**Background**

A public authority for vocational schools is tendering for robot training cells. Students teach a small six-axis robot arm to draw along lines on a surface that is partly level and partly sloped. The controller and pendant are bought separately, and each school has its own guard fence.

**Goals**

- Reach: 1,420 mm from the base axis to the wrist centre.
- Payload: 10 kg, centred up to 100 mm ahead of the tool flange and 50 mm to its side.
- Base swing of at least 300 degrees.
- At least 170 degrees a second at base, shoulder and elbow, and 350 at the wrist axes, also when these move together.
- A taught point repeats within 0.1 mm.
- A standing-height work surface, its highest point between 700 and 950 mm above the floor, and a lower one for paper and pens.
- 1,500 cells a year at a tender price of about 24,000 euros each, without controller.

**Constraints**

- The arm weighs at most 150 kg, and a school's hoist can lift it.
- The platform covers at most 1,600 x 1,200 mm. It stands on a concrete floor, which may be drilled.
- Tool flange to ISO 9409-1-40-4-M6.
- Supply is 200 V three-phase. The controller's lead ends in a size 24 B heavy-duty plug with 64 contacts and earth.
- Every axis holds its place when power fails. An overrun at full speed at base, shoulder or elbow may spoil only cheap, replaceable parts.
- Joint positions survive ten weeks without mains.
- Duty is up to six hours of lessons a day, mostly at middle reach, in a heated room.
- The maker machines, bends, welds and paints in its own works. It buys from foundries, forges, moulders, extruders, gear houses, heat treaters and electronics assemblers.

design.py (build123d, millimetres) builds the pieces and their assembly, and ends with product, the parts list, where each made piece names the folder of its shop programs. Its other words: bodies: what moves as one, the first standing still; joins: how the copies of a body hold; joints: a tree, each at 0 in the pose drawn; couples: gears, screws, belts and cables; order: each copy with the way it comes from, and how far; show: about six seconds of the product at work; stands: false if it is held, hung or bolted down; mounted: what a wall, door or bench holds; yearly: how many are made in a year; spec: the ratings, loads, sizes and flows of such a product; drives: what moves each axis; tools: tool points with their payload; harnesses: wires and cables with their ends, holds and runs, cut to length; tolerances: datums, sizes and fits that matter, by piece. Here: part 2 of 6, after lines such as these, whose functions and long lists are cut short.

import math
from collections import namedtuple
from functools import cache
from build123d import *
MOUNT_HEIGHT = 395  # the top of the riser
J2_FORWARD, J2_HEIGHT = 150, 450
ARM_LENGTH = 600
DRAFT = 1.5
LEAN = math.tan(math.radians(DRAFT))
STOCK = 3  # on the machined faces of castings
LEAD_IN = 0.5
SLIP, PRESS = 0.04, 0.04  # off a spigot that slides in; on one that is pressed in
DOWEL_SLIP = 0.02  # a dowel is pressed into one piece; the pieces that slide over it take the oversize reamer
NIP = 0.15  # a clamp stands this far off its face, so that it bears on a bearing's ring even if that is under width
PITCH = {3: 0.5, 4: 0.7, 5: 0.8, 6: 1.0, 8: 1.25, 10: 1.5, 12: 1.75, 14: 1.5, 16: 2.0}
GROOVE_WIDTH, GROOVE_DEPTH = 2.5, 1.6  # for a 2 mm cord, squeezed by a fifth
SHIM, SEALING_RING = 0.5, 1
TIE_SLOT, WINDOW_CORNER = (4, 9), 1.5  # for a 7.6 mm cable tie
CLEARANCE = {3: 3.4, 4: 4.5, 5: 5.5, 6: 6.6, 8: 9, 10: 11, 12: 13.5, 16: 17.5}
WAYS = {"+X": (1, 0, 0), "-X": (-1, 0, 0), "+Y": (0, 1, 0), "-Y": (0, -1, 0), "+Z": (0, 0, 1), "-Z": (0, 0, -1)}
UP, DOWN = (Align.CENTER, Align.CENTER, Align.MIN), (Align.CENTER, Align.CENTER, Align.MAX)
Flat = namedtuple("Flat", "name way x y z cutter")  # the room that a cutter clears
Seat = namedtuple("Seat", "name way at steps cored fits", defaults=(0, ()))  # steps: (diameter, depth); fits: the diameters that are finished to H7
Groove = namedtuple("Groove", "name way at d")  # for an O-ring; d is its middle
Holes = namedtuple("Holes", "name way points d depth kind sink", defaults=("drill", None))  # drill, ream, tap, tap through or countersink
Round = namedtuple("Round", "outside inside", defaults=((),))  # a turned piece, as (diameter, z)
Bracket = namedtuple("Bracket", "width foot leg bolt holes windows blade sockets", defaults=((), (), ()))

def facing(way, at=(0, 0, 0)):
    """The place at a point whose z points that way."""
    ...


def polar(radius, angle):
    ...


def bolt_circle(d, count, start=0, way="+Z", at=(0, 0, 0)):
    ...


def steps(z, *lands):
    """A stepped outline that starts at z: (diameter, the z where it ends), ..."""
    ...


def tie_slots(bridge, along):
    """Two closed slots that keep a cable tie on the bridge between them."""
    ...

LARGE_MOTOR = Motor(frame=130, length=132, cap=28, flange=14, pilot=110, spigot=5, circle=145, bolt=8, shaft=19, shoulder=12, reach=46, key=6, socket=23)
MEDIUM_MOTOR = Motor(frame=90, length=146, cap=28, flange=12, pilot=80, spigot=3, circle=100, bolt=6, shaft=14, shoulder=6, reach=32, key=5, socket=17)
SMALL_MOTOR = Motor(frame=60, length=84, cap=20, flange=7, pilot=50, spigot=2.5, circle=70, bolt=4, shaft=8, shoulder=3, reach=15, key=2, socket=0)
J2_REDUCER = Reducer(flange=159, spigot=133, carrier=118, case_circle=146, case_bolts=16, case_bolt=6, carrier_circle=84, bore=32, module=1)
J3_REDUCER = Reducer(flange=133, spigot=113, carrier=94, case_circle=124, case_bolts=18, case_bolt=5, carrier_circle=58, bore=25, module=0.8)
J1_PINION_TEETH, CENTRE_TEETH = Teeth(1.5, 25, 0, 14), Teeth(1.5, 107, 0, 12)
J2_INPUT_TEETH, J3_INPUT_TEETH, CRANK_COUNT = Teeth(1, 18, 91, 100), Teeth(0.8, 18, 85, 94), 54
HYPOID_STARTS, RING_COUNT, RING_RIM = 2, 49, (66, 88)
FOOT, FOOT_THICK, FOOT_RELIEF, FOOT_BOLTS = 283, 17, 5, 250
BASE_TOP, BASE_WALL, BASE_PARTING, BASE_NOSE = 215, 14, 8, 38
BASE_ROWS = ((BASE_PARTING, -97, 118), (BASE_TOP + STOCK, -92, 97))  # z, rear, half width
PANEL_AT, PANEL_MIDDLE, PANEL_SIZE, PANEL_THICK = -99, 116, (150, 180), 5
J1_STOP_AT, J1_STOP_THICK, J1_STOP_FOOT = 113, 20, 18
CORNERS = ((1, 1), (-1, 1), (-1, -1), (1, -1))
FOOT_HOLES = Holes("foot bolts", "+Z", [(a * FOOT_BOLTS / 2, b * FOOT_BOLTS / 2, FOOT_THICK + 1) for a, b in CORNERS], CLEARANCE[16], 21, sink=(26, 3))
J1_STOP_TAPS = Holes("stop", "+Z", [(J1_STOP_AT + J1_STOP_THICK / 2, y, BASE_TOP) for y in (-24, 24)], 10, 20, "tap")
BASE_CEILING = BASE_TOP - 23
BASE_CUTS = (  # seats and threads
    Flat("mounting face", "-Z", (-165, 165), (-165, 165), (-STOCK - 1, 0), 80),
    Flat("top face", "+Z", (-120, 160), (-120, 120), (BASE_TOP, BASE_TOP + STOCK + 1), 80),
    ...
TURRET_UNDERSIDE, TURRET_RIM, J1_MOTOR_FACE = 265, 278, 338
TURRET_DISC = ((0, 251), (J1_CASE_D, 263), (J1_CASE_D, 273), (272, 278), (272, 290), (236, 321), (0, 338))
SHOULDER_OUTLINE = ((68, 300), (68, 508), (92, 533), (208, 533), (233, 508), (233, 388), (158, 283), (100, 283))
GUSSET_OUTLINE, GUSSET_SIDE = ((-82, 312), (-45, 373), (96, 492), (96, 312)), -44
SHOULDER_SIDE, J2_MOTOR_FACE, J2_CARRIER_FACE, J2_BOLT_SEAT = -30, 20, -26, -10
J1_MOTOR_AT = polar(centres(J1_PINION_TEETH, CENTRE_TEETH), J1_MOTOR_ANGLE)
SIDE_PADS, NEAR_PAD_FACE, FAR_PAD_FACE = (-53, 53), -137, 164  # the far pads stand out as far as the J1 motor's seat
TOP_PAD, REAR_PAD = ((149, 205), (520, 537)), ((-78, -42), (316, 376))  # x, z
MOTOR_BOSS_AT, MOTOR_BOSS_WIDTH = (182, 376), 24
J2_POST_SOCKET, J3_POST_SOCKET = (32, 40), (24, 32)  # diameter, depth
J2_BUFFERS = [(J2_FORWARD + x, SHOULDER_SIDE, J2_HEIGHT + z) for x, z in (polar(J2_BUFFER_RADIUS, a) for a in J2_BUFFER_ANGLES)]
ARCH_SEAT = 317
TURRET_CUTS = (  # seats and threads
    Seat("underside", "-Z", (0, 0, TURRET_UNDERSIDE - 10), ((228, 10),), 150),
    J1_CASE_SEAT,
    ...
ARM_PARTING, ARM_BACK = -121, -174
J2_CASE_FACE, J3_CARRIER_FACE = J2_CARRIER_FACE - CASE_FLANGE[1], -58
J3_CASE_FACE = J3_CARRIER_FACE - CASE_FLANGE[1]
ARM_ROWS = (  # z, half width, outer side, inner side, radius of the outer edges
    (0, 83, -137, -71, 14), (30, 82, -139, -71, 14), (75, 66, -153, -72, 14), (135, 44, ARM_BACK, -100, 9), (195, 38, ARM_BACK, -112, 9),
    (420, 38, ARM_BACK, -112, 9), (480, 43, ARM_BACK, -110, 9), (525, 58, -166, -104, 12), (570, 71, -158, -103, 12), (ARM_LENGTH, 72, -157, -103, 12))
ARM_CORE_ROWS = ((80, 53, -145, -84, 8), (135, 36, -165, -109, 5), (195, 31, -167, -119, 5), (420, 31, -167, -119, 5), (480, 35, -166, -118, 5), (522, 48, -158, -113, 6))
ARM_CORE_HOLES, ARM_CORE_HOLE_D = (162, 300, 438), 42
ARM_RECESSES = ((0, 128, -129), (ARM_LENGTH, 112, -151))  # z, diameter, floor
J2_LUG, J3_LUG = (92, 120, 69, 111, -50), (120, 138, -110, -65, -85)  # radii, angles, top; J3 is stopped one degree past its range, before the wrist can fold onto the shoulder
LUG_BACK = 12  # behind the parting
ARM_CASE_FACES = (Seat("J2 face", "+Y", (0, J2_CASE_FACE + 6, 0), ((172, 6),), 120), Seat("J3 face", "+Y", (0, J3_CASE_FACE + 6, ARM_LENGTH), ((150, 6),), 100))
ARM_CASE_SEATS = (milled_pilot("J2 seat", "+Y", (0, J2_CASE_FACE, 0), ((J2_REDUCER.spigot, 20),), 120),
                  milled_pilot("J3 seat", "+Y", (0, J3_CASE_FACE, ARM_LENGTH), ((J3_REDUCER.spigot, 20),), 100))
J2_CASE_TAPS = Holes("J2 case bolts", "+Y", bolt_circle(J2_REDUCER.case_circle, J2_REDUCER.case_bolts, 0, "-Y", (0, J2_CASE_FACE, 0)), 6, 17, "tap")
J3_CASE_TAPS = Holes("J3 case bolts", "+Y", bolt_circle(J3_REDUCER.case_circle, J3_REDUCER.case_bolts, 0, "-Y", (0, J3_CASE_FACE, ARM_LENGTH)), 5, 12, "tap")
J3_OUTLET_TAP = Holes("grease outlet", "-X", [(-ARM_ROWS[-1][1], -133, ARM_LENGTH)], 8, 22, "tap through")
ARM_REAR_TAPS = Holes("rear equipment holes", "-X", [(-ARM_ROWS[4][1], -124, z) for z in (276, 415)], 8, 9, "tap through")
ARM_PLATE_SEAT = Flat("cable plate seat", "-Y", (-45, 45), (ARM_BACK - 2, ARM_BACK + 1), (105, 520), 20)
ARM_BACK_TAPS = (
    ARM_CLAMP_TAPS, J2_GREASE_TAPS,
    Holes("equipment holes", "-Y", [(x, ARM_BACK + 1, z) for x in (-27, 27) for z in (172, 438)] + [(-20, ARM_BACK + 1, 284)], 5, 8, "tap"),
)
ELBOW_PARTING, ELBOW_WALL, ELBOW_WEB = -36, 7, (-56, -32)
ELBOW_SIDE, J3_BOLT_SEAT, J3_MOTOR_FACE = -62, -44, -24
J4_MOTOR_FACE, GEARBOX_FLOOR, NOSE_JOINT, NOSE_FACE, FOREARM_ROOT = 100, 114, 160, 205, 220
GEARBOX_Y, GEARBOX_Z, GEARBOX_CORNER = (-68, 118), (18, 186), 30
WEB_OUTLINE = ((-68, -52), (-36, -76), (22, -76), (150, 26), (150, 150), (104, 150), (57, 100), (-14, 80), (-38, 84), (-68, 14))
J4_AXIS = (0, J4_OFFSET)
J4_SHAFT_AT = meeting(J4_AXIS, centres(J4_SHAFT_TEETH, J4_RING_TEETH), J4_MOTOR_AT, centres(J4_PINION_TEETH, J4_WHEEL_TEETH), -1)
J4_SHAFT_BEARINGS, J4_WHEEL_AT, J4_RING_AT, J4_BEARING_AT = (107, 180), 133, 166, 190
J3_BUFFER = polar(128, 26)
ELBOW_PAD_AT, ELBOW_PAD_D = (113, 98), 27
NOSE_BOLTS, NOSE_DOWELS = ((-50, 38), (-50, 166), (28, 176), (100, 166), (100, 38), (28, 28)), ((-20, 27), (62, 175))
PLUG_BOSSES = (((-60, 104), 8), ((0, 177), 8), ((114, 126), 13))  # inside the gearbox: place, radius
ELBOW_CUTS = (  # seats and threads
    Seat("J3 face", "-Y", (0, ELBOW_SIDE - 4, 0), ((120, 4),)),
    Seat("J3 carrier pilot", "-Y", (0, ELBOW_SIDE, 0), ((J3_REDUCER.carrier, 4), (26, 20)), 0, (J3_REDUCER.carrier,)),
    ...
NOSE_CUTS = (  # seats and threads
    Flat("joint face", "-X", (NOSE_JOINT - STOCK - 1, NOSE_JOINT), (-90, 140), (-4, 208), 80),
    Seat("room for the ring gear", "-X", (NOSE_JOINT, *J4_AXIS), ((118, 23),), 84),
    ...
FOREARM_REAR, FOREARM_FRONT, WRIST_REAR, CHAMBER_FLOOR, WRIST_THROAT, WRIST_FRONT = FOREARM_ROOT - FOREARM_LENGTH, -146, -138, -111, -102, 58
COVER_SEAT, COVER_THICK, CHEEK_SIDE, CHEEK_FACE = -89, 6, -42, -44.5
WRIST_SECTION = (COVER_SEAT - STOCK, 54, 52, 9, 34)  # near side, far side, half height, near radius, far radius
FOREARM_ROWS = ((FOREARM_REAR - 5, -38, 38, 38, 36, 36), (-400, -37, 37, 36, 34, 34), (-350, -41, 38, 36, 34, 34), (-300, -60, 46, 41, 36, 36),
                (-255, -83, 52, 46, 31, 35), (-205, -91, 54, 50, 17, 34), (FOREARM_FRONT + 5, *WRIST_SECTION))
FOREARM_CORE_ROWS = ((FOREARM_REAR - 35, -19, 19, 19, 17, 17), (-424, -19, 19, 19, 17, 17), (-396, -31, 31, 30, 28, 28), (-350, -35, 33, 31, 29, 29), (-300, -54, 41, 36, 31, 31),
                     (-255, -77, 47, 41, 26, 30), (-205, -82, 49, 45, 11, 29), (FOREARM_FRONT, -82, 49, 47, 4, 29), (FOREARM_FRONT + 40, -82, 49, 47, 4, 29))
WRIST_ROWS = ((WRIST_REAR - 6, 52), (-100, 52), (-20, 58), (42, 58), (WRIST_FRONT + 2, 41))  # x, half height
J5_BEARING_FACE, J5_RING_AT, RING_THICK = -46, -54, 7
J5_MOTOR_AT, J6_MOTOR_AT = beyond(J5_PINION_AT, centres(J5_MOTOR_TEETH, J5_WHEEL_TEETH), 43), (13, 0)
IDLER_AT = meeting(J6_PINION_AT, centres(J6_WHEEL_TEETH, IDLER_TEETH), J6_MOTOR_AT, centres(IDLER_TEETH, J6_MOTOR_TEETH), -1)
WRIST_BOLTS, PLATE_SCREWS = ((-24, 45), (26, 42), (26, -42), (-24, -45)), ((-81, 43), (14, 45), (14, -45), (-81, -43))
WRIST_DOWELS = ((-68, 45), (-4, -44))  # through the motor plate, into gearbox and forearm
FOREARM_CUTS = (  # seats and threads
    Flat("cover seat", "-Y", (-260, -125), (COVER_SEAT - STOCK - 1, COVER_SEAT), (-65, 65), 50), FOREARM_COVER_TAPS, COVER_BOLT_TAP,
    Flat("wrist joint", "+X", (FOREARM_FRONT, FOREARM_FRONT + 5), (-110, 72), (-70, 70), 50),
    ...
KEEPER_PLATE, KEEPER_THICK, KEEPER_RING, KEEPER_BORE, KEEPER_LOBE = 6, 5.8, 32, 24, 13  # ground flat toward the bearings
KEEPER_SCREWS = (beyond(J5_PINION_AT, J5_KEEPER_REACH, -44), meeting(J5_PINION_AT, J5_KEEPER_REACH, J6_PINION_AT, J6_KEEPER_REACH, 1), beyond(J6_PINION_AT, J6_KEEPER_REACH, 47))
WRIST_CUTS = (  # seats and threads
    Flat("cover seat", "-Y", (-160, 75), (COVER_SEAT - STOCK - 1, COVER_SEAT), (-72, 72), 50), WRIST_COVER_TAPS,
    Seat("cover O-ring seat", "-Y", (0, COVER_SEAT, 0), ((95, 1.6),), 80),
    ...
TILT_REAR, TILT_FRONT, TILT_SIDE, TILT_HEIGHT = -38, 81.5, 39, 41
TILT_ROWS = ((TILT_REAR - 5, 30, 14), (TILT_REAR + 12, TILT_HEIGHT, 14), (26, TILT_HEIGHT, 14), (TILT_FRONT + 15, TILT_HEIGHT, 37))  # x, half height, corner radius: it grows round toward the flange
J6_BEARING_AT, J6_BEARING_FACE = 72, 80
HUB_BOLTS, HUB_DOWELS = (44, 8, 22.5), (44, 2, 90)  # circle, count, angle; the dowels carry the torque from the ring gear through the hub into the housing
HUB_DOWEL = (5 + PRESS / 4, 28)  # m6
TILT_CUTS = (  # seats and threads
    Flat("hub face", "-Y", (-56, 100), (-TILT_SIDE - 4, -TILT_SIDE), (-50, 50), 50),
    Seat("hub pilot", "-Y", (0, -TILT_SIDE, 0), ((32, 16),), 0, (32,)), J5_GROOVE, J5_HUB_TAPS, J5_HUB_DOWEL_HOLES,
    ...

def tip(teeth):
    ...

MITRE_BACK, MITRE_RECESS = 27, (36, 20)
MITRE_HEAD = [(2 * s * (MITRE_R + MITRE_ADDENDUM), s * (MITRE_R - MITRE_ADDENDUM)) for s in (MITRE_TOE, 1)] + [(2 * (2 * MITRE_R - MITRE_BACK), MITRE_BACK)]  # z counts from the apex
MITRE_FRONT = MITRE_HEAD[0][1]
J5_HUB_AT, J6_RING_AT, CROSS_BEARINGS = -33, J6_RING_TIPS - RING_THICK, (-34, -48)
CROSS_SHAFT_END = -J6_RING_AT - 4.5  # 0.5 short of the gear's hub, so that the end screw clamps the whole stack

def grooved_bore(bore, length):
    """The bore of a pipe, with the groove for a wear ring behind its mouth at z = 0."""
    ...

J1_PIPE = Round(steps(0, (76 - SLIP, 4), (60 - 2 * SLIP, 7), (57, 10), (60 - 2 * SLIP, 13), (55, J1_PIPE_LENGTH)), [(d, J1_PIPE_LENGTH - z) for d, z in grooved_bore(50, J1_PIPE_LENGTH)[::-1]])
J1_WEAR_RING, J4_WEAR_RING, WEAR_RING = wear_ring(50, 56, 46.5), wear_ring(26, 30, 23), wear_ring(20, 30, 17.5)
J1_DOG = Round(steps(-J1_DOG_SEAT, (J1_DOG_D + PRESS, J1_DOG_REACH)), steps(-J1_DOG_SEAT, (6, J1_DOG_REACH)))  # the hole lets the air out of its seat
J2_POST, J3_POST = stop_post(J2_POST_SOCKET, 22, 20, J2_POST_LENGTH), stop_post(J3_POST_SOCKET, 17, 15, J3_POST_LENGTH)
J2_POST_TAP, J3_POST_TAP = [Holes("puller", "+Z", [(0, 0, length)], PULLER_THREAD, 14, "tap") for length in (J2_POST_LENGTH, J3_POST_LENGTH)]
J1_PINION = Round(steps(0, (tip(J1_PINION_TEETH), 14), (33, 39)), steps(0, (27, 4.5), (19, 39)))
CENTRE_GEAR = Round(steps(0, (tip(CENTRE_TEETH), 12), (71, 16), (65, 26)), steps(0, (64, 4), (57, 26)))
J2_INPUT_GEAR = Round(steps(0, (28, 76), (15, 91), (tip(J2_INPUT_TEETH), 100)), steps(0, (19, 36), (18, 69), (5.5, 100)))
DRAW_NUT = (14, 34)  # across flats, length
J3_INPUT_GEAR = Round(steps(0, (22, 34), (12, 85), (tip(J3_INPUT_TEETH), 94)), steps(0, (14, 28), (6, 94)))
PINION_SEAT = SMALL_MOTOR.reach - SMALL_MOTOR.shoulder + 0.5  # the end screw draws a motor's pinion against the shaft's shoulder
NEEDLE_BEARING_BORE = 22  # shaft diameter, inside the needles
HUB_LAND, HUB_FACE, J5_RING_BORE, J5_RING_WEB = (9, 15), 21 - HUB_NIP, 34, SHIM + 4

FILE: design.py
# The J6 ring gear is pressed on the cross shaft: the fit alone holds 45 N m at its loosest, so the key never takes up its play.
J6_RING_GEAR, J6_RING_RECESS = Round(steps(0, (RING_RIM[1], RING_THICK), (NEEDLE_BEARING_BORE, 28)), steps(0, (19, 4), (12 - PRESS / 2, 28))), (RING_RIM[0], 28, 3)
CROSS_SHAFT = Round(MITRE_HEAD + steps(MITRE_BACK, (16, -CROSS_BEARINGS[0] - SHIM), (12, CROSS_SHAFT_END)), steps(MITRE_FRONT, MITRE_RECESS, (0, CROSS_SHAFT_END)))  # one shim sets the mitre pair, one the ring gear
J6_MITRE_GEAR = Round(MITRE_HEAD + steps(MITRE_BACK, (42, 58), (53, 69), (56, J6_BEARING_AT))[1:], steps(MITRE_FRONT, MITRE_RECESS, (25, J6_BEARING_AT)))  # liquid gasket toward the flange
FLANGE = Round(steps(NIP, (50, 8), (56, 14), (50, 28)), steps(NIP, (25, 8), (20, 22), (25, 28)))  # the shoulder for the bearing ends behind the oil seal
J6_PIPE = Round(steps(0, (25 - SLIP, 111), (25 + PRESS, 119)), grooved_bore(20, 119))
J6_RETAINER = Round([*steps(0, (66 - SLIP, TILT_FRONT + NIP - J6_BEARING_FACE), (82, 10)), (77, 14)], steps(0, (59, 7), (62, 14)))
WRIST_LID = Round(steps(0, (57 - SLIP, 4.4), (74, 7.4)))
TOOL_ADAPTER = Round(steps(0, (25 - SLIP, 5), (56, 13), (26 - SLIP, 70)))
TOOL_SLEEVE, TOOL_FLAT = Round(steps(0, (48, 52), (30, 58), (38, 78)), steps(0, (26, 30), (0, 50), (16, 78))), 21
TOOL_PLATE = (24, 62, 8)
PEN_LENGTH, TIP_THREAD, TIP_SHANK = 118, 12, 14
PEN_BEADS, BEAD_PITCH, BEAD = 5, 14, ((0, 0), (0, 8), (4, 10), (4, 12))  # a bead and its groove, as (less in diameter, z); each is 1 slimmer than the last
PEN = Round([*steps(0, (16 - 2 * SLIP, 28)), *[(20 - k - less, 28 + BEAD_PITCH * k + z) for k in range(PEN_BEADS) for less, z in BEAD], (15, 28 + BEAD_PITCH * PEN_BEADS), (13, PEN_LENGTH)])
PEN_TIP = Round([*steps(0, (6, TIP_THREAD), (4.6, TIP_SHANK), (9, 28)), (2, 41)])

CENTRE_GEAR_HOLES = Holes("sleeve screws", "+Z", bolt_circle(100, 6, at=(0, 0, 12)), CLEARANCE[5], 13, sink=(10, 5.5))
J4_RING_HOLES = Holes("spindle bolts", "-Z", bolt_circle(58, 8, 22.5), CLEARANCE[6], 26, sink=(11, 8))
J4_GROOVE = Groove("forearm O-ring", "+Z", (0, 0, FOREARM_ROOT - J4_BEARING_AT), 69)
J4_SPINDLE_HOLES = Holes("spindle bolts", "+Z", bolt_circle(58, 8, 22.5, at=J4_GROOVE.at), CLEARANCE[6], 31)
PEN_TAP = Holes("tip", "+Z", [(0, 0, PEN_LENGTH)], 6, TIP_SHANK + 2, "tap")
J4_RETAINER_HOLES = Holes("screws", "+Z", bolt_circle(112, 8, 22.5, at=(0, 0, 16)), CLEARANCE[4], 17, sink=(8, 10))
J5_RETAINER_HOLES = Holes("screws", "+Z", bolt_circle(104, 8, 22.5, at=(0, 0, 6)), CLEARANCE[3], 7, "countersink", (6.8, 0))
J6_RETAINER_HOLES = Holes("screws", "+Z", bolt_circle(74, 8, 22.5, at=(0, 0, 14)), CLEARANCE[3], 15, sink=(6, 8))
J5_HUB_HOLES = Holes("hub bolts", "+Z", bolt_circle(*HUB_BOLTS, at=(0, 0, HUB_FACE)), CLEARANCE[5], 16)
J5_HUB_DOWELS = Holes("dowels", "+Z", bolt_circle(*HUB_DOWELS, at=(0, 0, HUB_FACE)), 4.98, 16, "ream")  # the hub holds them
J5_RING_HOLES = Holes("hub bolts", "+Z", bolt_circle(*HUB_BOLTS, at=(0, 0, J5_RING_WEB)), CLEARANCE[5], 5)
J5_RING_DOWELS = Holes("dowels", "+Z", bolt_circle(*HUB_DOWELS, at=(0, 0, J5_RING_WEB)), HUB_DOWEL[0], 5)  # ground to a tapping fit
J6_PULLER_HOLES = Holes("puller", "+Z", bolt_circle(40, 2, 90, at=(0, 0, RING_THICK - J6_RING_RECESS[2])), 5, 5, "tap through")
LID_HOLES = Holes("screws", "+Z", bolt_circle(66, 4, 45, at=(0, 0, 7.4)), CLEARANCE[3], 4)
FLANGE_TAPS = Holes("tool bolts", "+Z", bolt_circle(40, 4, at=(0, 0, 28)), 6, 10, "tap")
FLANGE_HOLES = Holes("gear screws", "+Z", bolt_circle(38, 4, 45, at=(0, 0, 28))[1:], CLEARANCE[4], 29, sink=(8, 10))
FLANGE_DOWEL = Holes("dowel", "+Z", [(*polar(20, 45), 28)], 6, 28.5, "ream")
MITRE_TAPS = Holes("flange screws", "+Z", bolt_circle(38, 4, 45, at=(0, 0, J6_BEARING_AT))[1:], 4, 9, "tap")
MITRE_DOWEL = Holes("dowel", "+Z", [(*polar(20, 45), J6_BEARING_AT)], 6, 7, "ream")
ADAPTER_HOLES = Holes("tool bolts", "-Z", bolt_circle(40, 4, at=(0, 0, 5)), CLEARANCE[6], 9)
ADAPTER_DOWEL = Holes("dowel", "-Z", [(*polar(20, 45), 5)], 6, 9, "ream")
SLEEVE_CUTS = (Flat("plate seat", "-Y", (-22, 22), (-25, -TOOL_FLAT), (-12, 64), 20), Holes("plate screws", "-Y", [(0, -TOOL_FLAT, z) for z in (35, 45)], 5, 10, "tap"),
               Holes("stem screw", "+Y", [(0, 24, 15)], 6, 13, "tap through"), Holes("pen screw", "+Y", [(0, 19, 68)], 6, 13, "tap through"))
PINION_PINS, WHEEL_PIN = Holes("cross pins", "+X", [(4, 0, z) for z in (5, 13)], 3, 9, "ream"), Holes("cross pin", "+X", [(8, 0, 13)], 3, 17, "ream")
CROSS_SHAFT_TAP = Holes("end screw", "+Z", [(0, 0, CROSS_SHAFT_END)], 4, 10, "tap")
J4_KEY, CROSS_KEY, CROSS_SLOT = (4, 16, 36), (4, 20, 67.5), (4, 25, 70)  # width, length, middle; the cross key is tapped in from the shaft's end, before the gear
KEY_SLOT = (3.5, 7)  # its floor and its mouth, from the axis
DRAW_NUT_TAPS = (Holes("motor shaft", "-Z", [(0, 0, 0)], 10, 17.5, "tap"), Holes("draw bolt", "+Z", [(0, 0, DRAW_NUT[1])], 5, 15, "tap through"))
J1_KEYWAY, J4_KEYWAY, J6_KEYWAY, PINION_KEYWAY = (6, 12.3, 0, 39), (4, 7.8, 0, 21), (4, 7.8, 0, 28), (2, 5, 0, PINION_SEAT)  # DIN 6885: width, reach from the axis, from, to

MOTOR_PLATE_THICK = WRIST_REAR - FOREARM_FRONT
SMALL_MOTOR_TAPS = Holes("motor screws", "-Z", [p for at in (J5_MOTOR_AT, J6_MOTOR_AT) for p in bolt_circle(SMALL_MOTOR.circle, 4, 45, at=(*at, 0))], 4, 8.5, "tap through")
TIE_ARM_AT, TIE_ARM_SCREWS = (-15, 37), (18, 27)
TIE_ARM_TAPS = SMALL_MOTOR_TAPS._replace(name="tie arm", points=[(TIE_ARM_AT[0] + y, TIE_ARM_AT[1], 0) for y in TIE_ARM_SCREWS])
PLATE_DOWEL_HOLES = Holes("dowels", "-Z", [(*p, 0) for p in WRIST_DOWELS], 5 + DOWEL_SLIP, 8.5, "ream")
MOTOR_PLATE_CUTS = (
    *[Seat("motor pilot", "-Z", (*at, 0), ((SMALL_MOTOR.pilot, 3.7), (22, 8.5)), 0, (SMALL_MOTOR.pilot,)) for at in (J5_MOTOR_AT, J6_MOTOR_AT)], SMALL_MOTOR_TAPS,
    Holes("wrist bolts", "-Z", [(*p, 0) for p in WRIST_BOLTS], CLEARANCE[5], 8.5), PLATE_DOWEL_HOLES,
    Holes("plate screws", "-Z", [(*p, 0) for p in PLATE_SCREWS], CLEARANCE[4], 8.5, "countersink", (9, 0)), TIE_ARM_TAPS,
)

# ---------------------------------------------------------------- sheet pieces and what sits on the connector panel
CONNECTOR_AT, BATTERY_AT, BOARD_AT = (-32, -8), (26, 40), (22, -36)  # on the panel, whose second axis points down
BOARD_SIZE, BOARD_THICK, BOARD_STANDOFF = (60, 66), 1.6, 8
CONNECTOR_SCREWS = [(CONNECTOR_AT[0] + 16 * a, CONNECTOR_AT[1] + 65 * b) for a, b in CORNERS]  # size 24 B bulkhead housing
BATTERY_SCREWS = [(BATTERY_AT[0] + 25 * a, BATTERY_AT[1] + 37 * b) for a, b in CORNERS]
CELL, CELL_PLACES = (26.2, 50), [(13.8 * a, 13.8 * b) for a, b in CORNERS]  # IEC R14
BRIDGE_LENGTH, BRIDGE_WIDTH, BRIDGE_RISE = 36, 8, 2
BOARD_HOLES = [(26 * a, 29 * b) for a, b in CORNERS]
BOARD_SCREWS = [(BOARD_AT[0] + x, BOARD_AT[1] + y) for x, y in BOARD_HOLES]
PANEL_EARTH_AT = (-32, 72)
PANEL_THREADS = [Holes(name, "+Z", [(*p, PANEL_THICK) for p in points], d, PANEL_THICK + 1, "tap through") for name, points, d in (("connector", CONNECTOR_SCREWS, 4), ("battery case", BATTERY_SCREWS, 5), ("board", BOARD_SCREWS, 3), ("earth", [PANEL_EARTH_AT], 5))]
COVER_PLUG_TAP = Holes("oil plug", "+Z", [(13, 4, COVER_THICK)], 6, COVER_THICK + 1, "tap through")
KEEPER_HOLES = Holes("screws", "-Z", [(*at, 0) for at in KEEPER_SCREWS], CLEARANCE[4], KEEPER_THICK + 1, "countersink", (9, 0))
# The J1 stop's post is soft: in an overrun it bends over and takes up the arm's 400 J, and is then replaced. It does not swing
J1_STOP_SIDE = ((35, 0), (35, J1_STOP_FOOT), (9, J1_STOP_FOOT), (9, 56))
J1_STOP_HOLES = Holes("bolts", "+Y", [(y, J1_STOP_FOOT, J1_STOP_THICK / 2) for _, y, _ in J1_STOP_TAPS.points], CLEARANCE[10], J1_STOP_FOOT + 1)
PRESSURE_RING_THICK, PRESSURE_RING_WIDTH = 3, 17  # spreads the load of the carrier bolts' heads on the aluminium
BRACKET_THICK, BEND_RADIUS, CABLE_PLATE_GAP = 3, 6, 4
TIE_BRACKET = Bracket(26, 37, 42, 5, [(29, -7), (29, 7)], [(14, 6, (0, 19))])
BASE_TIE, ARCH_TIE, ELBOW_TIE, J4_REAR_TIE, J4_FRONT_TIE = 52, 432, (58, -52), -60, -312  # where the harnesses are tied
ARM_TIES = {"arm foot": 125, "arm low": 228, "arm middle": 352, "arm high": 473}
BASE_BRACKET = TIE_BRACKET._replace(leg=BASE_CEILING - BASE_TIE + 10, windows=tie_slots(8, BASE_CEILING - BASE_TIE))
ARCH_BRACKET = Bracket(38, 32, 128, 5, [(24, -9), (24, 9)], tie_slots(14, ARCH_TIE - ARCH_SEAT))
SHOULDER_BRACKET = Bracket(140, 38, 78, 10, [(22, x) for x in SIDE_PADS], [(110, 24, (0, 36))])
CONNECTOR_BRACKET = Bracket(26, 29, 82, 5, [(21, -7), (21, 7)], [(14, 6, (0, 44))])
SOCKET_HOLE = 16.2  # for the M16 x 1.5 neck of an M12 panel socket
WRIST_SOCKETS = {"J5 power": (31, 39), "J5 encoder": (46, 24), "J6 encoder": (46, 54), "J6 power": (31, 69)}
SOCKET_BRACKET = Bracket(26, 40, 20, 5, [(18, -5), (32, -5)], blade=((0, 12), (58, 12), (58, 66), (43, 81), (19, 81), (19, 28), (0, 28)), sockets=WRIST_SOCKETS.values())
TIE_ARM = Bracket(12, 33, 30, 4, [(y, 0) for y in TIE_ARM_SCREWS], [(*TIE_SLOT, (19, FOREARM_FRONT - J4_FRONT_TIE))],
                  ((0, 14), (15, 36), (15, 115), (27, 150), (27, 178), (13, 178), (13, 150), (3, 110), (-5, 40), (-5, 14)))  # it reaches back over the wrist motors
TIE_STRIP_OUTLINE, TIE_STRIP_SLOT = ((-48, 56), (-11, 56), (-11, 70), (-42, 78), (-51, 108), (-69, 108), (-69, 80)), (*TIE_SLOT[::-1], (J4_REAR_TIE, 89))
ELBOW_BRACKET_OUTLINE = ((96, -3), (114, -3), (114, -43), (96, -43), (84, -64), (42, -64), (42, -40), (84, -40))
LOOP_BRACKET_OUTLINE = ((99, 118), (222, 118), (196, 152), (99, 152))

# ---------------------------------------------------------------- the cell
FLOOR_X, FLOOR_Y, FLOOR_TOP, FLOOR_THICK = (-705, 705), (-845, 240), 75, 15
SKID_X, SKID_WIDTH, SKID_Y = (-505, 505), 160, (-815, 210)
RISER_PLATE, RISER_PLATE_THICK, RISER_BORE, RISER_TUBE, RISER_WALL = 300, 25, 60, 180, 8
PROFILE, TOP_THICK, SHELF_THICK = 40, 8, 3
LEG_X, LEG_Y = (-530, 150, 520), (-740, -320)
HIGH_TOP, LOW_TOP, SHELF_RAIL = 816, 650, 220
HIGH_RAIL, LOW_RAIL = HIGH_TOP - TOP_THICK - PROFILE / 2, LOW_TOP - TOP_THICK - PROFILE / 2
TABLE_DEPTH, HIGH_SPAN, LOW_SPAN = LEG_Y[1] - LEG_Y[0], LEG_X[1] - LEG_X[0], LEG_X[2] - LEG_X[1]
TRACING_AT, TRACING_DEPTH, TRACING_THICK, TRACING_RADIUS = (-172, -510), 330, 2, 3
TRACING_MIDDLE, TRACING_HALF, TRACING_SLOPE, TRACING_FOOT = 143, 302, 15, 22
PAPER_AT, PAPER, TRAY_AT, TRAY = (336, -535), (200, 225, 0.5), (322, -376), (186, 90, 28)
SKID = (SKID_WIDTH, FLOOR_TOP - FLOOR_THICK, 6, SKID_Y[1] - SKID_Y[0])
RISER = (RISER_TUBE, RISER_TUBE, RISER_WALL, MOUNT_HEIGHT - FLOOR_TOP - 2 * RISER_PLATE_THICK)
RISER_TAPS = Holes("base bolts", "+Z", [(x, y, RISER_PLATE_THICK) for x, y, _ in FOOT_HOLES.points], 16, RISER_PLATE_THICK + 1, "tap through")
RISER_HOLES = RISER_TAPS._replace(name="floor bolts", d=CLEARANCE[12], kind="drill")
SKID_TAPS = Holes("skid bolts", "-Y", [(x, -SKID[1] / 2, z) for x in (-60, 60) for z in (85, SKID[3] - 85)], 6, SKID[2] + 1, "tap through")
LEGS = [(x, y) for x in LEG_X for y in LEG_Y]
# Two beams under the riser's bolts carry the arm's braking torques to four anchors in the concrete
BEAM, BEAM_Y = (*SKID[:3], 840), (-FOOT_BOLTS / 2, FOOT_BOLTS / 2)
ANCHOR_X, ANCHOR_KEY_WAY = (-230, 230), 25  # for 10 x 90 concrete screws, which belong to the site and go in through the floor plate
BEAM_TAPS = SKID_TAPS._replace(name="beam bolts", points=[(x, -BEAM[1] / 2, BEAM[3] / 2 + z) for x in (-60, 60) for z in (-175, 175)])
ANCHOR_HOLES = Holes("anchors", "+Y", [(0, BEAM[1] / 2, BEAM[3] / 2 + x) for x in ANCHOR_X], 14, BEAM[2] + 1)
BEAM_CUTS = (BEAM_TAPS, ANCHOR_HOLES, Holes("ways to the anchors", "-Y", [(0, -y, z) for _, y, z in ANCHOR_HOLES.points], ANCHOR_KEY_WAY, BEAM[2] + 1),
             Holes("room for the riser bolts", "-Y", [(0, -BEAM[1] / 2, BEAM[3] / 2 + x) for x in BEAM_Y], 14, BEAM[2] + 1))
FLOOR_CUTS = (Holes("riser bolts", "+Z", [(x, y, FLOOR_THICK) for x, y, _ in FOOT_HOLES.points], 12, FLOOR_THICK + 1, "tap through"),
              Holes("leg screws", "-Z", [(*leg, 0) for leg in LEGS], CLEARANCE[8], FLOOR_THICK + 1, "countersink", (18, 0)),
              Holes("skid bolts", "+Z", [(at + x, SKID_Y[0] + z, FLOOR_THICK) for at in SKID_X for x, _, z in SKID_TAPS.points], CLEARANCE[6], FLOOR_THICK + 1),
              Holes("beam bolts", "+Z", [(z - BEAM[3] / 2, at + x, FLOOR_THICK) for at in BEAM_Y for x, _, z in BEAM_TAPS.points], CLEARANCE[6], FLOOR_THICK + 1),
              Holes("ways to the anchors", "+Z", [(x, y, FLOOR_THICK) for y in BEAM_Y for x in ANCHOR_X], ANCHOR_KEY_WAY, FLOOR_THICK + 1),
              Holes("spare holes", "+Z", [(x, y, FLOOR_THICK) for x, y in ((200, -780), (470, -705), (565, -705))], 8, FLOOR_THICK + 1))
PROFILE_CORE = 6.75
CORNER_LIMB, CORNER_SCREW_AT, CORNER_DEPTHS = 25, 15, (0.5, 4, 9)  # inner corner connector: its rib, wings and back, under the profile's face
CORNER_TAPS = [Holes("set screw", way, [(CORNER_SCREW_AT, 0, -CORNER_DEPTHS[0])[::turn]], 6, 8.5) for way, turn in (("+Z", 1), ("+X", -1))]
TALL_LEG, SHORT_LEG = (HIGH_TOP - TOP_THICK - FLOOR_TOP, (SHELF_RAIL, LOW_RAIL, HIGH_RAIL)), (LOW_TOP - TOP_THICK - FLOOR_TOP, (SHELF_RAIL, LOW_RAIL))
TOP_Y, HIGH_TOP_X, LOW_TOP_X = (LEG_Y[0] - 22, LEG_Y[1] + 22), (LEG_X[0] - 32, LEG_X[1] + 24), (LEG_X[1] + 21, LEG_X[2] + 34)
TOP_SCREW_INSET, SHELF_SCREW_INSET = 70, 105  # along the rails, from the legs
TOP_SCREW_Y = (LEG_Y[0] + TOP_SCREW_INSET, LEG_Y[1] - TOP_SCREW_INSET)
HIGH_TOP_SCREWS = [(x, y) for x in (LEG_X[0] + TOP_SCREW_INSET, LEG_X[1] - TOP_SCREW_INSET) for y in LEG_Y] + [(x, y) for x in LEG_X[:2] for y in TOP_SCREW_Y]
LOW_TOP_SCREWS = [(x, y) for x in (LEG_X[1] + 115, LEG_X[2] - TOP_SCREW_INSET) for y in LEG_Y] + [(LEG_X[2], y) for y in TOP_SCREW_Y]
HIGH_TOP_HOLES, LOW_TOP_HOLES = [Holes("screws", "+Z", [(*at, TOP_THICK) for at in screws], CLEARANCE[8], TOP_THICK, "countersink", (18, 0)) for screws in (HIGH_TOP_SCREWS, LOW_TOP_SCREWS)]
WIDE_SHELF, NARROW_SHELF = (HIGH_SPAN, -1, (-1, 0, 1)), (LOW_SPAN, 1, (-1, 1))  # span, the end that lies on a cross rail, the screws along each side
TRAY_FLOOR, TRAY_BLOCK_X, TRAY_BLOCK_Y, TRAY_RIB = 8, (38, 84), 40, (22, 14)  # two blocks with a low rib between them: half width, height
TRAY_CUTS = (
    *[Flat("end", "+Z", sorted((s * TRAY_BLOCK_X[1], s * 140)), (-75, 75), (TRAY_FLOOR, TRAY[2]), 50) for s in (-1, 1)],
    *[Flat("side", "+Z", (-125, 125), sorted((s * TRAY_BLOCK_Y, s * 96)), (TRAY_FLOOR, TRAY[2]), 50) for s in (-1, 1)],
    Flat("rib", "+Z", (-TRAY_BLOCK_X[0], TRAY_BLOCK_X[0]), (-75, 75), (TRAY_RIB[1], TRAY[2]), 50),
    *[Flat("beside the rib", "+Z", (-TRAY_BLOCK_X[0], TRAY_BLOCK_X[0]), sorted((s * TRAY_RIB[0], s * 52)), (TRAY_FLOOR, TRAY_RIB[1]), 13) for s in (-1, 1)],
    Holes("tip holes", "+Z", [(a * sum(TRAY_BLOCK_X) / 2, b * 21, TRAY[2]) for a, b in CORNERS], CLEARANCE[6], 15),
)


def shelf_screws(span, end, row):
    return [(a * (span / 2 - SHELF_SCREW_INSET), b * TABLE_DEPTH / 2) for a in row for b in (-1, 1)] + [(end * span / 2, 0)]


# ================================================================ modelling helpers
def outline(points, radius=0, plane=Plane.XY):
    with BuildSketch(plane) as sketch:
        with BuildLine():
            Polyline(*points, close=True)
        make_face()
        if radius:
            fillet(sketch.vertices(), radius)
    return sketch.sketch


def oblong(u, v):
    return ((u[0], v[0]), (u[1], v[0]), (u[1], v[1]), (u[0], v[1]))


def across_y(y):
    """The x-z plane at y."""
    return Plane.XZ.offset(-y)


def revolved(points):
    """The solid of an outline of (diameter, z)."""
    with BuildPart() as solid:
        revolve(outline([(d / 2, z) for d, z in points], plane=Plane.XZ), Axis.Z)
    return solid.part


def boss(d, height, draft=2 * DRAFT):
    """A cast boss that is d across at its top."""
    return revolved([(0, 0), (d + 2 * height * math.tan(math.radians(draft)), 0), (d, height), (0, height)])


def drafted(sketch, way, ahead, behind=0, draft=DRAFT):
    """A cast wall that narrows to both sides of the parting on which its sketch lies."""
    with BuildPart() as wall:
        for amount, sign in ((ahead, 1), (behind, -1)):
            if amount:
                face, direction = sketch.face(), Vector(WAYS[way]) * sign
                extrude(face if face.normal_at().dot(direction) > 0 else -face, amount, taper=draft)
    return wall.part


def section(plane, u, v, parting, radii):
    """A rounded section that is widest at the parting, which lies across v; its corners count from the lowest u and v."""
    low, high = LEAN * (parting - v[0]), LEAN * (v[1] - parting)
    corners = ((u[0] + low, v[0]), (u[1] - low, v[0]), (u[1] - high, v[1]), (u[0] + high, v[1]))
    with BuildSketch(plane) as sketch:
        with BuildLine():
            Polyline((u[0], parting), *corners[:2], (u[1], parting), *corners[2:], close=True)
        make_face()
        for corner, radius in zip(corners, radii):
            fillet(sketch.vertices().sort_by_distance((*corner, 0))[0], radius)
    return sketch.sketch


def eased(rows, step):
    """Rows at even steps, on curves that pass through the given ones, leave both ends level and never overshoot."""
    rates = [[(v - u) / (b[0] - a[0]) for u, v in zip(a, b)] for a, b in zip(rows, rows[1:])]
    level = [1] + [0] * (len(rows[0]) - 1)
    slopes = [level, *([2 * p * q / (p + q) if p * q > 0 else 0 for p, q in zip(a, b)] for a, b in zip(rates, rates[1:])), level]
    count, out = round((rows[-1][0] - rows[0][0]) / step), []
    for i in range(count + 1):
        at = rows[0][0] + (rows[-1][0] - rows[0][0]) * i / count
        k = sum(row[0] < at for row in rows[1:-1])
        h = rows[k + 1][0] - rows[k][0]
        t = (at - rows[k][0]) / h
        out.append([(1 + 2 * t) * (1 - t) ** 2 * a + t * (1 - t) ** 2 * h * p + t * t * (3 - 2 * t) * b + t * t * (t - 1) * h * q for a, b, p, q in zip(rows[k], rows[k + 1], slopes[k], slopes[k + 1])])
    return out


def between_ends(x0, x1, plane, parting=0, reach=250):
    """All that lies between two end faces with draft; the pull is the plane's second axis."""
    lean = LEAN * reach
    with BuildPart() as room:
        extrude(outline(((x0, parting), (x0 + lean, parting - reach), (x1 - lean, parting - reach), (x1, parting), (x1 - lean, parting + reach), (x0 + lean, parting + reach)), plane=plane), reach, both=True)
    return room.part


def drill_depth(holes):
    """How far the full diameter of the drill goes."""
    return holes.depth + {"tap": 2 * PITCH.get(holes.d, 0), "ream": 1}.get(holes.kind, 0)


def drill_size(holes):
    return holes.d - PITCH[holes.d] if "tap" in holes.kind else round(holes.d - 0.2, 1) if holes.kind == "ream" else float(holes.d)


def hole_outline(holes):
    lands = [(holes.sink[0], -holes.sink[1])] if holes.sink and holes.kind != "countersink" else []
    lands.append((holes.d, -holes.depth))
    if drill_depth(holes) > holes.depth:
        lands.append((drill_size(holes), -drill_depth(holes)))
    points = steps(0, *lands)
    if holes.kind == "countersink":
        points[:1] = [(holes.sink[0], 0), (holes.d, (holes.d - holes.sink[0]) / 2)]
    if holes.kind == "tap through":
        points.append((drill_size(holes), -holes.depth))
    return [(0, 0), *points, (0, -drill_depth(holes) - 0.182 * drill_size(holes))]


def seat_outline(seat):
    points = steps(0, *[(d, -depth) for d, depth in seat.steps])
    mouth = seat.steps[0][0]
    if mouth in seat.fits:
        points[:1] = [(mouth + 2 * LEAD_IN, 0), (mouth, -LEAD_IN)]
    return [(0, 0), *points, (0, points[-1][1])]


def cleared(flat):
    with BuildPart() as room:
        with Locations(tuple(span[0] for span in (flat.x, flat.y, flat.z))):
            Box(*(b - a for a, b in (flat.x, flat.y, flat.z)), align=Align.MIN)
        fillet(room.edges().filter_by(Axis((0, 0, 0), WAYS[flat.way])), flat.cutter / 2)
    return room.part


def put(shape, *places, mode=Mode.ADD):
    """Adds a shape to the part that is being built, at each of the places."""
    add([place * shape for place in places or [Pos()]], mode=mode)


def cut(shape, *places):
    put(shape, *places, mode=Mode.SUBTRACT)


def machine(*features):
    """Cuts faces, seats, grooves and holes into the part that is being built."""
    for feature in features:
        if isinstance(feature, Flat):
            cut(cleared(feature))
        elif isinstance(feature, Groove):
            cut(revolved(oblong((feature.d - GROOVE_WIDTH, feature.d + GROOVE_WIDTH), (-GROOVE_DEPTH, 0))), facing(feature.way, feature.at))
        elif isinstance(feature, Seat):
            cut(revolved(seat_outline(feature)), facing(feature.way, feature.at))
        else:
            cut(revolved(hole_outline(feature)), *[facing(feature.way, p) for p in feature.points])


# ================================================================ castings: the skin as cast, its core, and the machined piece
# The foundry treats the A356 castings to T6 before they are machined.
def base_section(z, rear, half, corner):
    with BuildSketch(Plane.XY.offset(z)) as sketch:
        with BuildLine():
            Polyline((BASE_NOSE, half), (rear, half), (rear, -half), (BASE_NOSE, -half))
            ThreePointArc((BASE_NOSE, -half), (BASE_NOSE + half, 0), (BASE_NOSE, half))
        make_face()
        fillet(sketch.vertices().group_by(Axis.X)[0], corner)
    return sketch.sketch


def panel_frame(keep):
    """The frame under the panel; the core's print goes on from its face."""
    frame = drafted(outline(oblong((PANEL_AT - 22, -80), (-81, 81)), 8, Plane.XY.offset(BASE_PARTING)), "+Z", 201)
    return frame.split(Plane.YZ.offset(PANEL_AT - STOCK), keep)


@cache
def base_skin():
    half, parting = FOOT / 2, Plane.XY.offset(BASE_PARTING)
    foot = ((half, half), (45, half), (30, 124), (-45, 124), (-60, half), (-half, half), (-half, 95), (PANEL_AT - STOCK, 87))
    with BuildPart() as skin:
        loft([base_section(*row, 24) for row in BASE_ROWS])
        fillet(skin.edges().group_by(Axis.Z)[-1], 6)
        with Locations((0, 0, FOOT_THICK)):
            Box(2 * FOOT, 2 * FOOT, FOOT_THICK - FOOT_RELIEF, align=DOWN)
        fillet(skin.edges(Select.NEW), 5)
        add(drafted(outline([*foot, *[(x, -y) for x, y in foot[::-1]]], 12, parting), "+Z", BASE_TOP, BASE_PARTING), mode=Mode.INTERSECT)  # the foot's edge and the flat on the front
        for a, b in CORNERS:
            add(drafted(outline(oblong((a * 64, a * (half - 1)), (b * 97, b * (half - 1))), 12, parting), "-Z", BASE_PARTING + STOCK, draft=3))
        add(panel_frame(Keep.TOP))
    return skin.part

@cache
def base_core():
    (_, rear, half), (top, top_rear, top_half) = BASE_ROWS
    with BuildPart() as core:
        rows = ((-40, rear + 2, half - 2), (BASE_PARTING, rear, half), (BASE_CEILING, top_rear, top_half))
        loft([base_section(z, back + BASE_WALL, side - BASE_WALL + 2, 14) for z, back, side in rows], ruled=True)
        add(between_ends(-FOOT, FOOT / 2 - BASE_WALL, Plane.XZ, BASE_PARTING), mode=Mode.INTERSECT)
        fillet(core.edges().group_by(Axis.Z)[-1], 6)
        put(boss(56, 70, DRAFT), Pos(0, 0, top - 40))
        extrude(outline(oblong((-56, 56), (PANEL_MIDDLE - 81, PANEL_MIDDLE + 77)), 8, Plane.YZ.offset(PANEL_AT - 10)), 40)  # the window behind the panel
        add(panel_frame(Keep.BOTTOM))
    return core.part


@cache
def make_base():
    with BuildPart() as base:
        add(base_skin())
        cut(base_core())
        machine(*BASE_CUTS)
    return base.part


@cache
def turret_skin():
    x, y = J1_MOTOR_AT
    pad = LARGE_MOTOR.frame / 2 + 2
    with BuildPart() as skin:
        add(revolved(TURRET_DISC))
        fillet(skin.edges().filter_by(GeomType.CIRCLE).group_by(Axis.Z)[-1], 8)
        gusset = drafted(outline(GUSSET_OUTLINE, 8, across_y(0)), "+Y", 10, -GUSSET_SIDE)
        add(gusset.fillet(5, gusset.edges().group_by(Axis.Y)[0]))
        fillet(skin.edges(Select.NEW).sort_by(SortBy.LENGTH)[-2], 5)
        wall = drafted(outline(SHOULDER_OUTLINE, 14, across_y(0)), "+Y", J2_MOTOR_FACE - 2, -SHOULDER_SIDE + 2)
        add(wall.fillet(5, wall.edges().group_by(Axis.Y)[0] + wall.edges().group_by(Axis.Y)[-1]))
        fillet(skin.edges(Select.NEW).sort_by(SortBy.LENGTH)[-1], 4)
        add(drafted(outline(oblong((J2_FORWARD - pad, J2_FORWARD + pad), (J2_HEIGHT - pad, J2_HEIGHT + pad)), 12, across_y(0)), "+Y", J2_MOTOR_FACE + STOCK))
        fillet(skin.edges(Select.NEW), 2)
        add(drafted(outline(oblong((x - pad - 3, x + pad + 3), (298, J1_MOTOR_FACE + 7)), 7, across_y(0)), "+Y", y + pad, 6))
        put(boss(36, 146, DRAFT), facing("+Y", (x, 0, 298)))  # the bulge round the J1 pinion
        for at in SIDE_PADS:
            add(drafted(outline(oblong((at - 20, at + 20), (275, 311)), 9, across_y(0)), "+Y", FAR_PAD_FACE + 2, -NEAR_PAD_FACE))
        for (span, (foot, top)), ahead, behind in ((TOP_PAD, 12, 24), (REAR_PAD, 6, 42)):
            seat = drafted(outline(oblong(span, (foot, top + STOCK)), 5, across_y(0)), "+Y", ahead, behind)
            add(seat.fillet(3.5, seat.edges().group_by(Axis.Y)[0] + seat.edges().group_by(Axis.Y)[-1]))
        add(drafted(outline(centred(MOTOR_BOSS_WIDTH, 36, (MOTOR_BOSS_AT[0], MOTOR_BOSS_AT[1] + 6)), 8, across_y(0)), "+Y", J2_MOTOR_FACE + 2))
        put(boss(48, 17), facing("+Y", (J2_BUFFERS[0][0], 0, J2_BUFFERS[0][2])))  # behind the socket of the rear stop post
        add(drafted(outline(oblong((-148, -100), (275, 319)), 4, across_y(0)), "+Y", 22, 22))  # the lug for the stop dog
    return skin.part


@cache
def turret_core():
    return revolved([(0, 225), (160, 228), (160, 294), (150, 299), (62, 300), (52, 305), (52, 334), (62, 342), (62, 470), (0, 472)])


@cache
def make_turret():
    with BuildPart() as turret:
        add(turret_skin())
        cut(turret_core())
        machine(*TURRET_CUTS)
    return turret.part


def arm_section(z, half, outer, inner, radius, parting=ARM_PARTING):
    return section(Plane.XY.offset(z), (-half, half), (outer, inner), parting, (radius, radius, 6, 6))


def stop_lug(inner, outer, start, finish, top):
    """A sector round a hub's axis, with draft to both sides of the parting."""
    with BuildPart() as lug:
        for y in (ARM_PARTING - LUG_BACK, ARM_PARTING, top):
            inset = LEAN * abs(y - ARM_PARTING)
            angles = (start + math.degrees(inset / inner), (start + finish) / 2, finish - math.degrees(inset / inner))
            with BuildSketch(across_y(y)) as sketch:
                with BuildLine():
                    arcs = [ThreePointArc(*[polar(r, a) for a in angles]) for r in (inner + inset, outer - inset)]
                    for end in (0, 1):
                        Line(arcs[0] @ end, arcs[1] @ end)
                make_face()
                fillet(sketch.vertices(), 6 - inset)
        loft(ruled=True)
    return lug.part


@cache
def arm_skin():
    with BuildPart() as skin:
        loft([arm_section(*row) for row in eased(ARM_ROWS, 15)])
        for row, turn in ((ARM_ROWS[0], 1), (ARM_ROWS[-1], -1)):  # the round ends of the two hubs
            revolve(arm_section(*row).face().split(Plane.YZ), Axis((0, 0, row[0]), (0, turn, 0)), 180)
        add(stop_lug(*J2_LUG))
        put(stop_lug(*J3_LUG), Pos(0, 0, ARM_LENGTH))
        for z, d, floor in ARM_RECESSES:
            cut(revolved([(0, 0), (d - 8, 0), (d - 2, 3), (d + 10, 40), (0, 40)]), facing("-Y", (0, floor, z)))
        cut(boss(J2_REDUCER.spigot - 10, 48), facing("-Y", (0, J2_CASE_FACE + 10, 0)))  # the grease room of J2
    return skin.part


@cache
def arm_core():
    with BuildPart() as core:
        loft([arm_section(*row, (row[2] + row[3]) / 2) for row in eased(ARM_CORE_ROWS, 20)])
        put(boss(ARM_CORE_HOLE_D - 3, 70, DRAFT), *[facing("+Y", (0, -140, z)) for z in ARM_CORE_HOLES])
        room = J3_REDUCER.spigot - 10  # the grease room of J3 lies across the parting
        put(revolved([(0, J3_CASE_FACE - 32), (room, J3_CASE_FACE - 32), (room + 2, ARM_PARTING), (room - 2, J3_CASE_FACE + 35), (0, J3_CASE_FACE + 35)]), facing("+Y", (0, 0, ARM_LENGTH)))
    return core.part


@cache
def make_lower_arm():
    with BuildPart() as arm:
        add(arm_skin())
        cut(arm_core())
        machine(*ARM_CASE_FACES, *ARM_CASE_SEATS, J2_CASE_TAPS, J3_CASE_TAPS, ARM_PLATE_SEAT, *ARM_BACK_TAPS, J3_OUTLET_TAP, ARM_REAR_TAPS)
    return arm.part


def gearbox_section(x, inset=0):
    spans = [(a + inset, b - inset) for a, b in (GEARBOX_Z, GEARBOX_Y)]
    return section(Plane.ZY.offset(-x), *spans, ELBOW_PARTING, [GEARBOX_CORNER - inset] * 4)


@cache
def elbow_skin():
    parting, pad = across_y(ELBOW_PARTING), MEDIUM_MOTOR.frame / 2 + 2
    with BuildPart() as skin:
        extrude(gearbox_section(J4_MOTOR_FACE - 10), 80, dir=(1, 0, 0))
        add(between_ends(J4_MOTOR_FACE - 6.5, NOSE_JOINT + 6, Plane.XY, ELBOW_PARTING), mode=Mode.INTERSECT)
        web = drafted(outline(WEB_OUTLINE, 16, parting), "+Y", ELBOW_WEB[1] - ELBOW_PARTING, ELBOW_PARTING - ELBOW_WEB[0], 3)
        add(web.fillet(4, web.edges().group_by(Axis.Y)[0]))
        fillet(skin.edges(Select.NEW).sort_by(SortBy.LENGTH)[-1], 8)
        add(drafted(outline(oblong((-pad, pad), (-pad, pad)), 10, parting), "+Y", J3_MOTOR_FACE + STOCK - ELBOW_PARTING, draft=3))
        fillet(skin.edges(Select.NEW), 3)
        put(boss(110, ELBOW_PARTING - ELBOW_SIDE + STOCK), facing("-Y", (0, ELBOW_PARTING, 0)))
        fillet(skin.edges(Select.NEW), 4)
        put(boss(38, 36), facing("-Y", (J3_BUFFER[0], ELBOW_PARTING, J3_BUFFER[1])))
        fillet(skin.edges(Select.NEW), 2)
        put(boss(ELBOW_PAD_D, 3, 45), facing("-Y", (ELBOW_PAD_AT[0], GEARBOX_Y[0] + 0.5, ELBOW_PAD_AT[1])))
    return skin.part


@cache
def elbow_core():
    with BuildPart() as core:
        extrude(gearbox_section(GEARBOX_FLOOR, ELBOW_WALL), 100, dir=(1, 0, 0))
        fillet(core.edges().group_by(Axis.X)[0], 3)
        for at, radius in [*[(at, 8) for at in NOSE_BOLTS + NOSE_DOWELS], *PLUG_BOSSES]:
            with Locations(facing("+X", (GEARBOX_FLOOR - 1, *at))):
                Cylinder(radius, NOSE_JOINT + STOCK - GEARBOX_FLOOR, align=UP, mode=Mode.SUBTRACT)
        with Locations(facing("-Y", (J3_BUFFER[0], -31, J3_BUFFER[1]))):  # round the socket of the stop post
            Cylinder(J3_POST_SOCKET[0] / 2 + 8, 37, align=UP, mode=Mode.SUBTRACT)
    return core.part


@cache
def make_elbow_housing():
    with BuildPart() as housing:
        add(elbow_skin())
        cut(elbow_core())
        machine(*ELBOW_CUTS)
    return housing.part


@cache
def nose_skin():
    with BuildPart() as skin:
        add(drafted(gearbox_section(NOSE_JOINT), "+X", 10, STOCK))
        put(boss(127, NOSE_FACE + STOCK - NOSE_JOINT, 4), facing("+X", (NOSE_JOINT, *J4_AXIS)))
        fillet(skin.edges(Select.NEW), 4)
        put(boss(34, 33), facing("+X", (NOSE_JOINT, *J4_SHAFT_AT)))
        fillet(skin.edges(Select.NEW), 3)
    return skin.part


@cache
def nose_core():
    with BuildPart() as core:
        put(revolved([(0, -12), (110, -12), (112.6, 0), (113, STOCK), (111, 23), (87, 23), (85, 49), (83, 61), (0, 61)]), facing("+X", (NOSE_JOINT - STOCK, *J4_AXIS)))
    return core.part


@cache
def make_j4_nose():
    with BuildPart() as nose:
        add(nose_skin())
        cut(nose_core())
        machine(*NOSE_CUTS)
    return nose.part


def limb_section(x, near, far, half, near_radius, far_radius):
    return section(Plane.YZ.offset(x), (near, far), (-half, half), 0, (near_radius, far_radius, far_radius, near_radius))


@cache
def forearm_skin():
    with BuildPart() as skin:
        loft([limb_section(*row) for row in eased(FOREARM_ROWS, 15)])
        add(between_ends(FOREARM_REAR - 3.5, FOREARM_FRONT + 4, Plane.XZ), mode=Mode.INTERSECT)
    return skin.part


@cache
def forearm_core():
    with BuildPart() as core:
        loft([limb_section(*row) for row in eased(FOREARM_CORE_ROWS, 12)])
        cut(revolved([(0, 0), (13, 0), (13, 22), (6, 30), (0, 30)]), *[facing("-X", (FOREARM_FRONT + 2, *p)) for p in WRIST_BOLTS + WRIST_DOWELS])
    return core.part


@cache
def make_forearm():
    with BuildPart() as forearm:
        add(forearm_skin())
        cut(forearm_core())
        machine(*FOREARM_CUTS)
    return forearm.part


@cache
def wrist_skin():
    near, far, _, near_radius, far_radius = WRIST_SECTION
    with BuildPart() as skin:
        loft([limb_section(x, near, far, half, near_radius, far_radius) for x, half in WRIST_ROWS], ruled=True)
        add(between_ends(WRIST_REAR - 4, WRIST_FRONT, Plane.XZ), mode=Mode.INTERSECT)
        throat = [outline(oblong((WRIST_THROAT - LEAN * abs(z), 100), (CHEEK_SIDE - LEAN * abs(z), 100)), 8, Plane.XY.offset(z)) for z in (-70, 0, 70)]
        loft(throat, ruled=True, mode=Mode.SUBTRACT)  # the room in which the wrist tilts
        add(drafted(outline(oblong((-108, -93), (IDLER_AT[0] - 18, IDLER_AT[0] + 10)), 4), "+Z", 20, 20, 3))  # behind the idler's pin
    return skin.part


@cache
def wrist_core():
    with BuildPart() as core:
        put(revolved([(0, 0), (82, 2), (82, 103), (0, 105)]), facing("+Y", (0, COVER_SEAT - 30, 0)))
    return core.part


@cache
def make_wrist_gearbox():
    with BuildPart() as gearbox:
        add(wrist_skin())
        cut(wrist_core())
        machine(*WRIST_CUTS)
    return gearbox.part


@cache
def tilt_skin():
    side = TILT_SIDE + STOCK
    with BuildPart() as skin:
        loft([limb_section(x, -side, side, half, radius, radius) for x, half, radius in TILT_ROWS[:3]], ruled=True)
        loft([limb_section(x, -side, side, half, radius, radius) for x, half, radius in eased(TILT_ROWS[2:], 10)])
        add(between_ends(TILT_REAR - 3.5, TILT_FRONT + 3.5, Plane.XZ), mode=Mode.INTERSECT)
    return skin.part


@cache
def tilt_core():
    with BuildPart() as core:
        put(revolved([(0, 5), (44, 6), (53, 14), (53, 115), (0, 117)]), facing("+X"))
        put(revolved([(0, 0), (44, 0), (49, 3), (49, 95), (0, 97)]), facing("+Y", (0, -27, 0)))
    return core.part


@cache
def make_tilting_housing():
    with BuildPart() as housing:
        add(tilt_skin())
        cut(tilt_core())
        machine(*TILT_CUTS)
    return housing.part


# ================================================================ turned pieces and gears
def broken(points, side, square=()):
    """The outline with its outer corners chamfered; side is 1 for an outside and -1 for a bore."""
    far = 0 if side > 0 else 1000
    path, out = [(far, points[0][1]), *points, (far, points[-1][1])], []
    for before, (d, z), after in zip(path, path[1:], path[2:]):
        face, land = (before, after) if before[1] == z else (after, before)
        drop = side * (d - face[0]) / 2
        if d > 6.5 and d not in square and face[1] == z and land[0] == d and drop > 0.9 and abs(land[1] - z) > 1.5:
            size = LEAD_IN if d > 16 else 0.3
            corner = [(d - 2 * side * size, z), (d, z + math.copysign(size, land[1] - z))]
            out += corner if face is before else corner[::-1]
        else:
            out.append((d, z))
    return out


def turned(shape, square=()):
    outside = broken(shape.outside, 1, square)
    inside = broken(shape.inside, -1, square) if shape.inside else [(0, outside[0][1]), (0, outside[-1][1])]
    return revolved(outside + inside[::-1])


def half_gap(module, count, shift, backlash, radius):
    """Half the angle between two involute flanks of 20 degrees at that radius."""
    pressure = math.radians(20)
    pitch = module * count / 2
    there = math.acos(min(pitch * math.cos(pressure) / radius, 1))
    tooth = (module * (math.pi / 2 + 2 * shift * math.tan(pressure)) - backlash) / (2 * pitch) + math.tan(pressure) - pressure - math.tan(there) + there
    return 180 / count - math.degrees(tooth)


def tooth_gaps(teeth):
    """What the hob takes away; a tooth is centred on +X."""
    module, count, shift = teeth.module, teeth.count, teeth.shift
    root, top = module * (count / 2 - 1.25 + shift), tip(teeth) / 2 + 0.1 * module
    start = max(root, module * count / 2 * math.cos(math.radians(20)))
    radii = [start + (top - start) * (k / 4) ** 1.5 for k in range(5)]
    flanks = [[polar(r, 180 / count + side * half_gap(module, count, shift, teeth.backlash, r)) for r in radii] for side in (-1, 1)]
    with BuildSketch(Plane.XY.offset(teeth.z0)) as gap:
        with BuildLine():
            for flank in flanks:
                Spline(*flank)
            Polyline(flanks[0][-1], polar(top + module, 180 / count), flanks[1][-1])
            feet = [tuple(v * root / start for v in flank[0]) for flank in flanks] if start > root else []
            Polyline(flanks[0][0], *feet, flanks[1][0])
        make_face()
    one = Solid.extrude(gap.sketch.face(), (0, 0, teeth.z1 - teeth.z0))
    return [one.rotate(Axis.Z, 360 * k / count) for k in range(count)]


def keyway(width, to, z0, z1):
    return Solid.make_box(to, width, z1 - z0, Plane((0, -width / 2, z0)))


def key_shape(width, length, middle, inner, outer):
    """A round-ended key, or its slot, on the +X side."""
    with BuildPart() as key:
        with BuildSketch(Plane.YZ.offset(inner)):
            with Locations((0, middle)):
                SlotOverall(length, width, rotation=90)
        extrude(amount=outer - inner)
    return key.part


def key_slot(motor):
    """The open slot in an input gear's hub that takes the motor's key: width, length, middle, inner and outer radius."""
    return motor.key, 2 * (motor.reach - motor.shoulder - 2), 0, motor.shaft / 2 - 1.5, motor.shaft


def round_piece(shape, *features, teeth=None, less=()):
    with BuildPart() as piece:
        add(turned(shape))
        machine(*features)
        for room in less:
            cut(room)
        if teeth:
            add(tooth_gaps(teeth), mode=Mode.SUBTRACT)
    return piece.part


@cache
def make_j1_cable_pipe():
    return round_piece(J1_PIPE)


@cache
def make_j1_wear_ring():
    return round_piece(J1_WEAR_RING)


@cache
def make_j1_stop_dog():
    return round_piece(J1_DOG)


@cache
def make_j2_stop_post():
    return round_piece(J2_POST, J2_POST_TAP)


@cache
def make_j3_stop_post():
    return round_piece(J3_POST, J3_POST_TAP)


@cache
def make_j1_pinion():
    return round_piece(J1_PINION, teeth=J1_PINION_TEETH, less=[keyway(*J1_KEYWAY)])


@cache
def make_centre_gear():
    return round_piece(CENTRE_GEAR, CENTRE_GEAR_HOLES, teeth=CENTRE_TEETH)


@cache
def make_j2_input_gear():
    return round_piece(J2_INPUT_GEAR, teeth=J2_INPUT_TEETH, less=[key_shape(*key_slot(LARGE_MOTOR))])


@cache
def make_j3_input_gear():
    return round_piece(J3_INPUT_GEAR, teeth=J3_INPUT_TEETH, less=[key_shape(*key_slot(MEDIUM_MOTOR))])
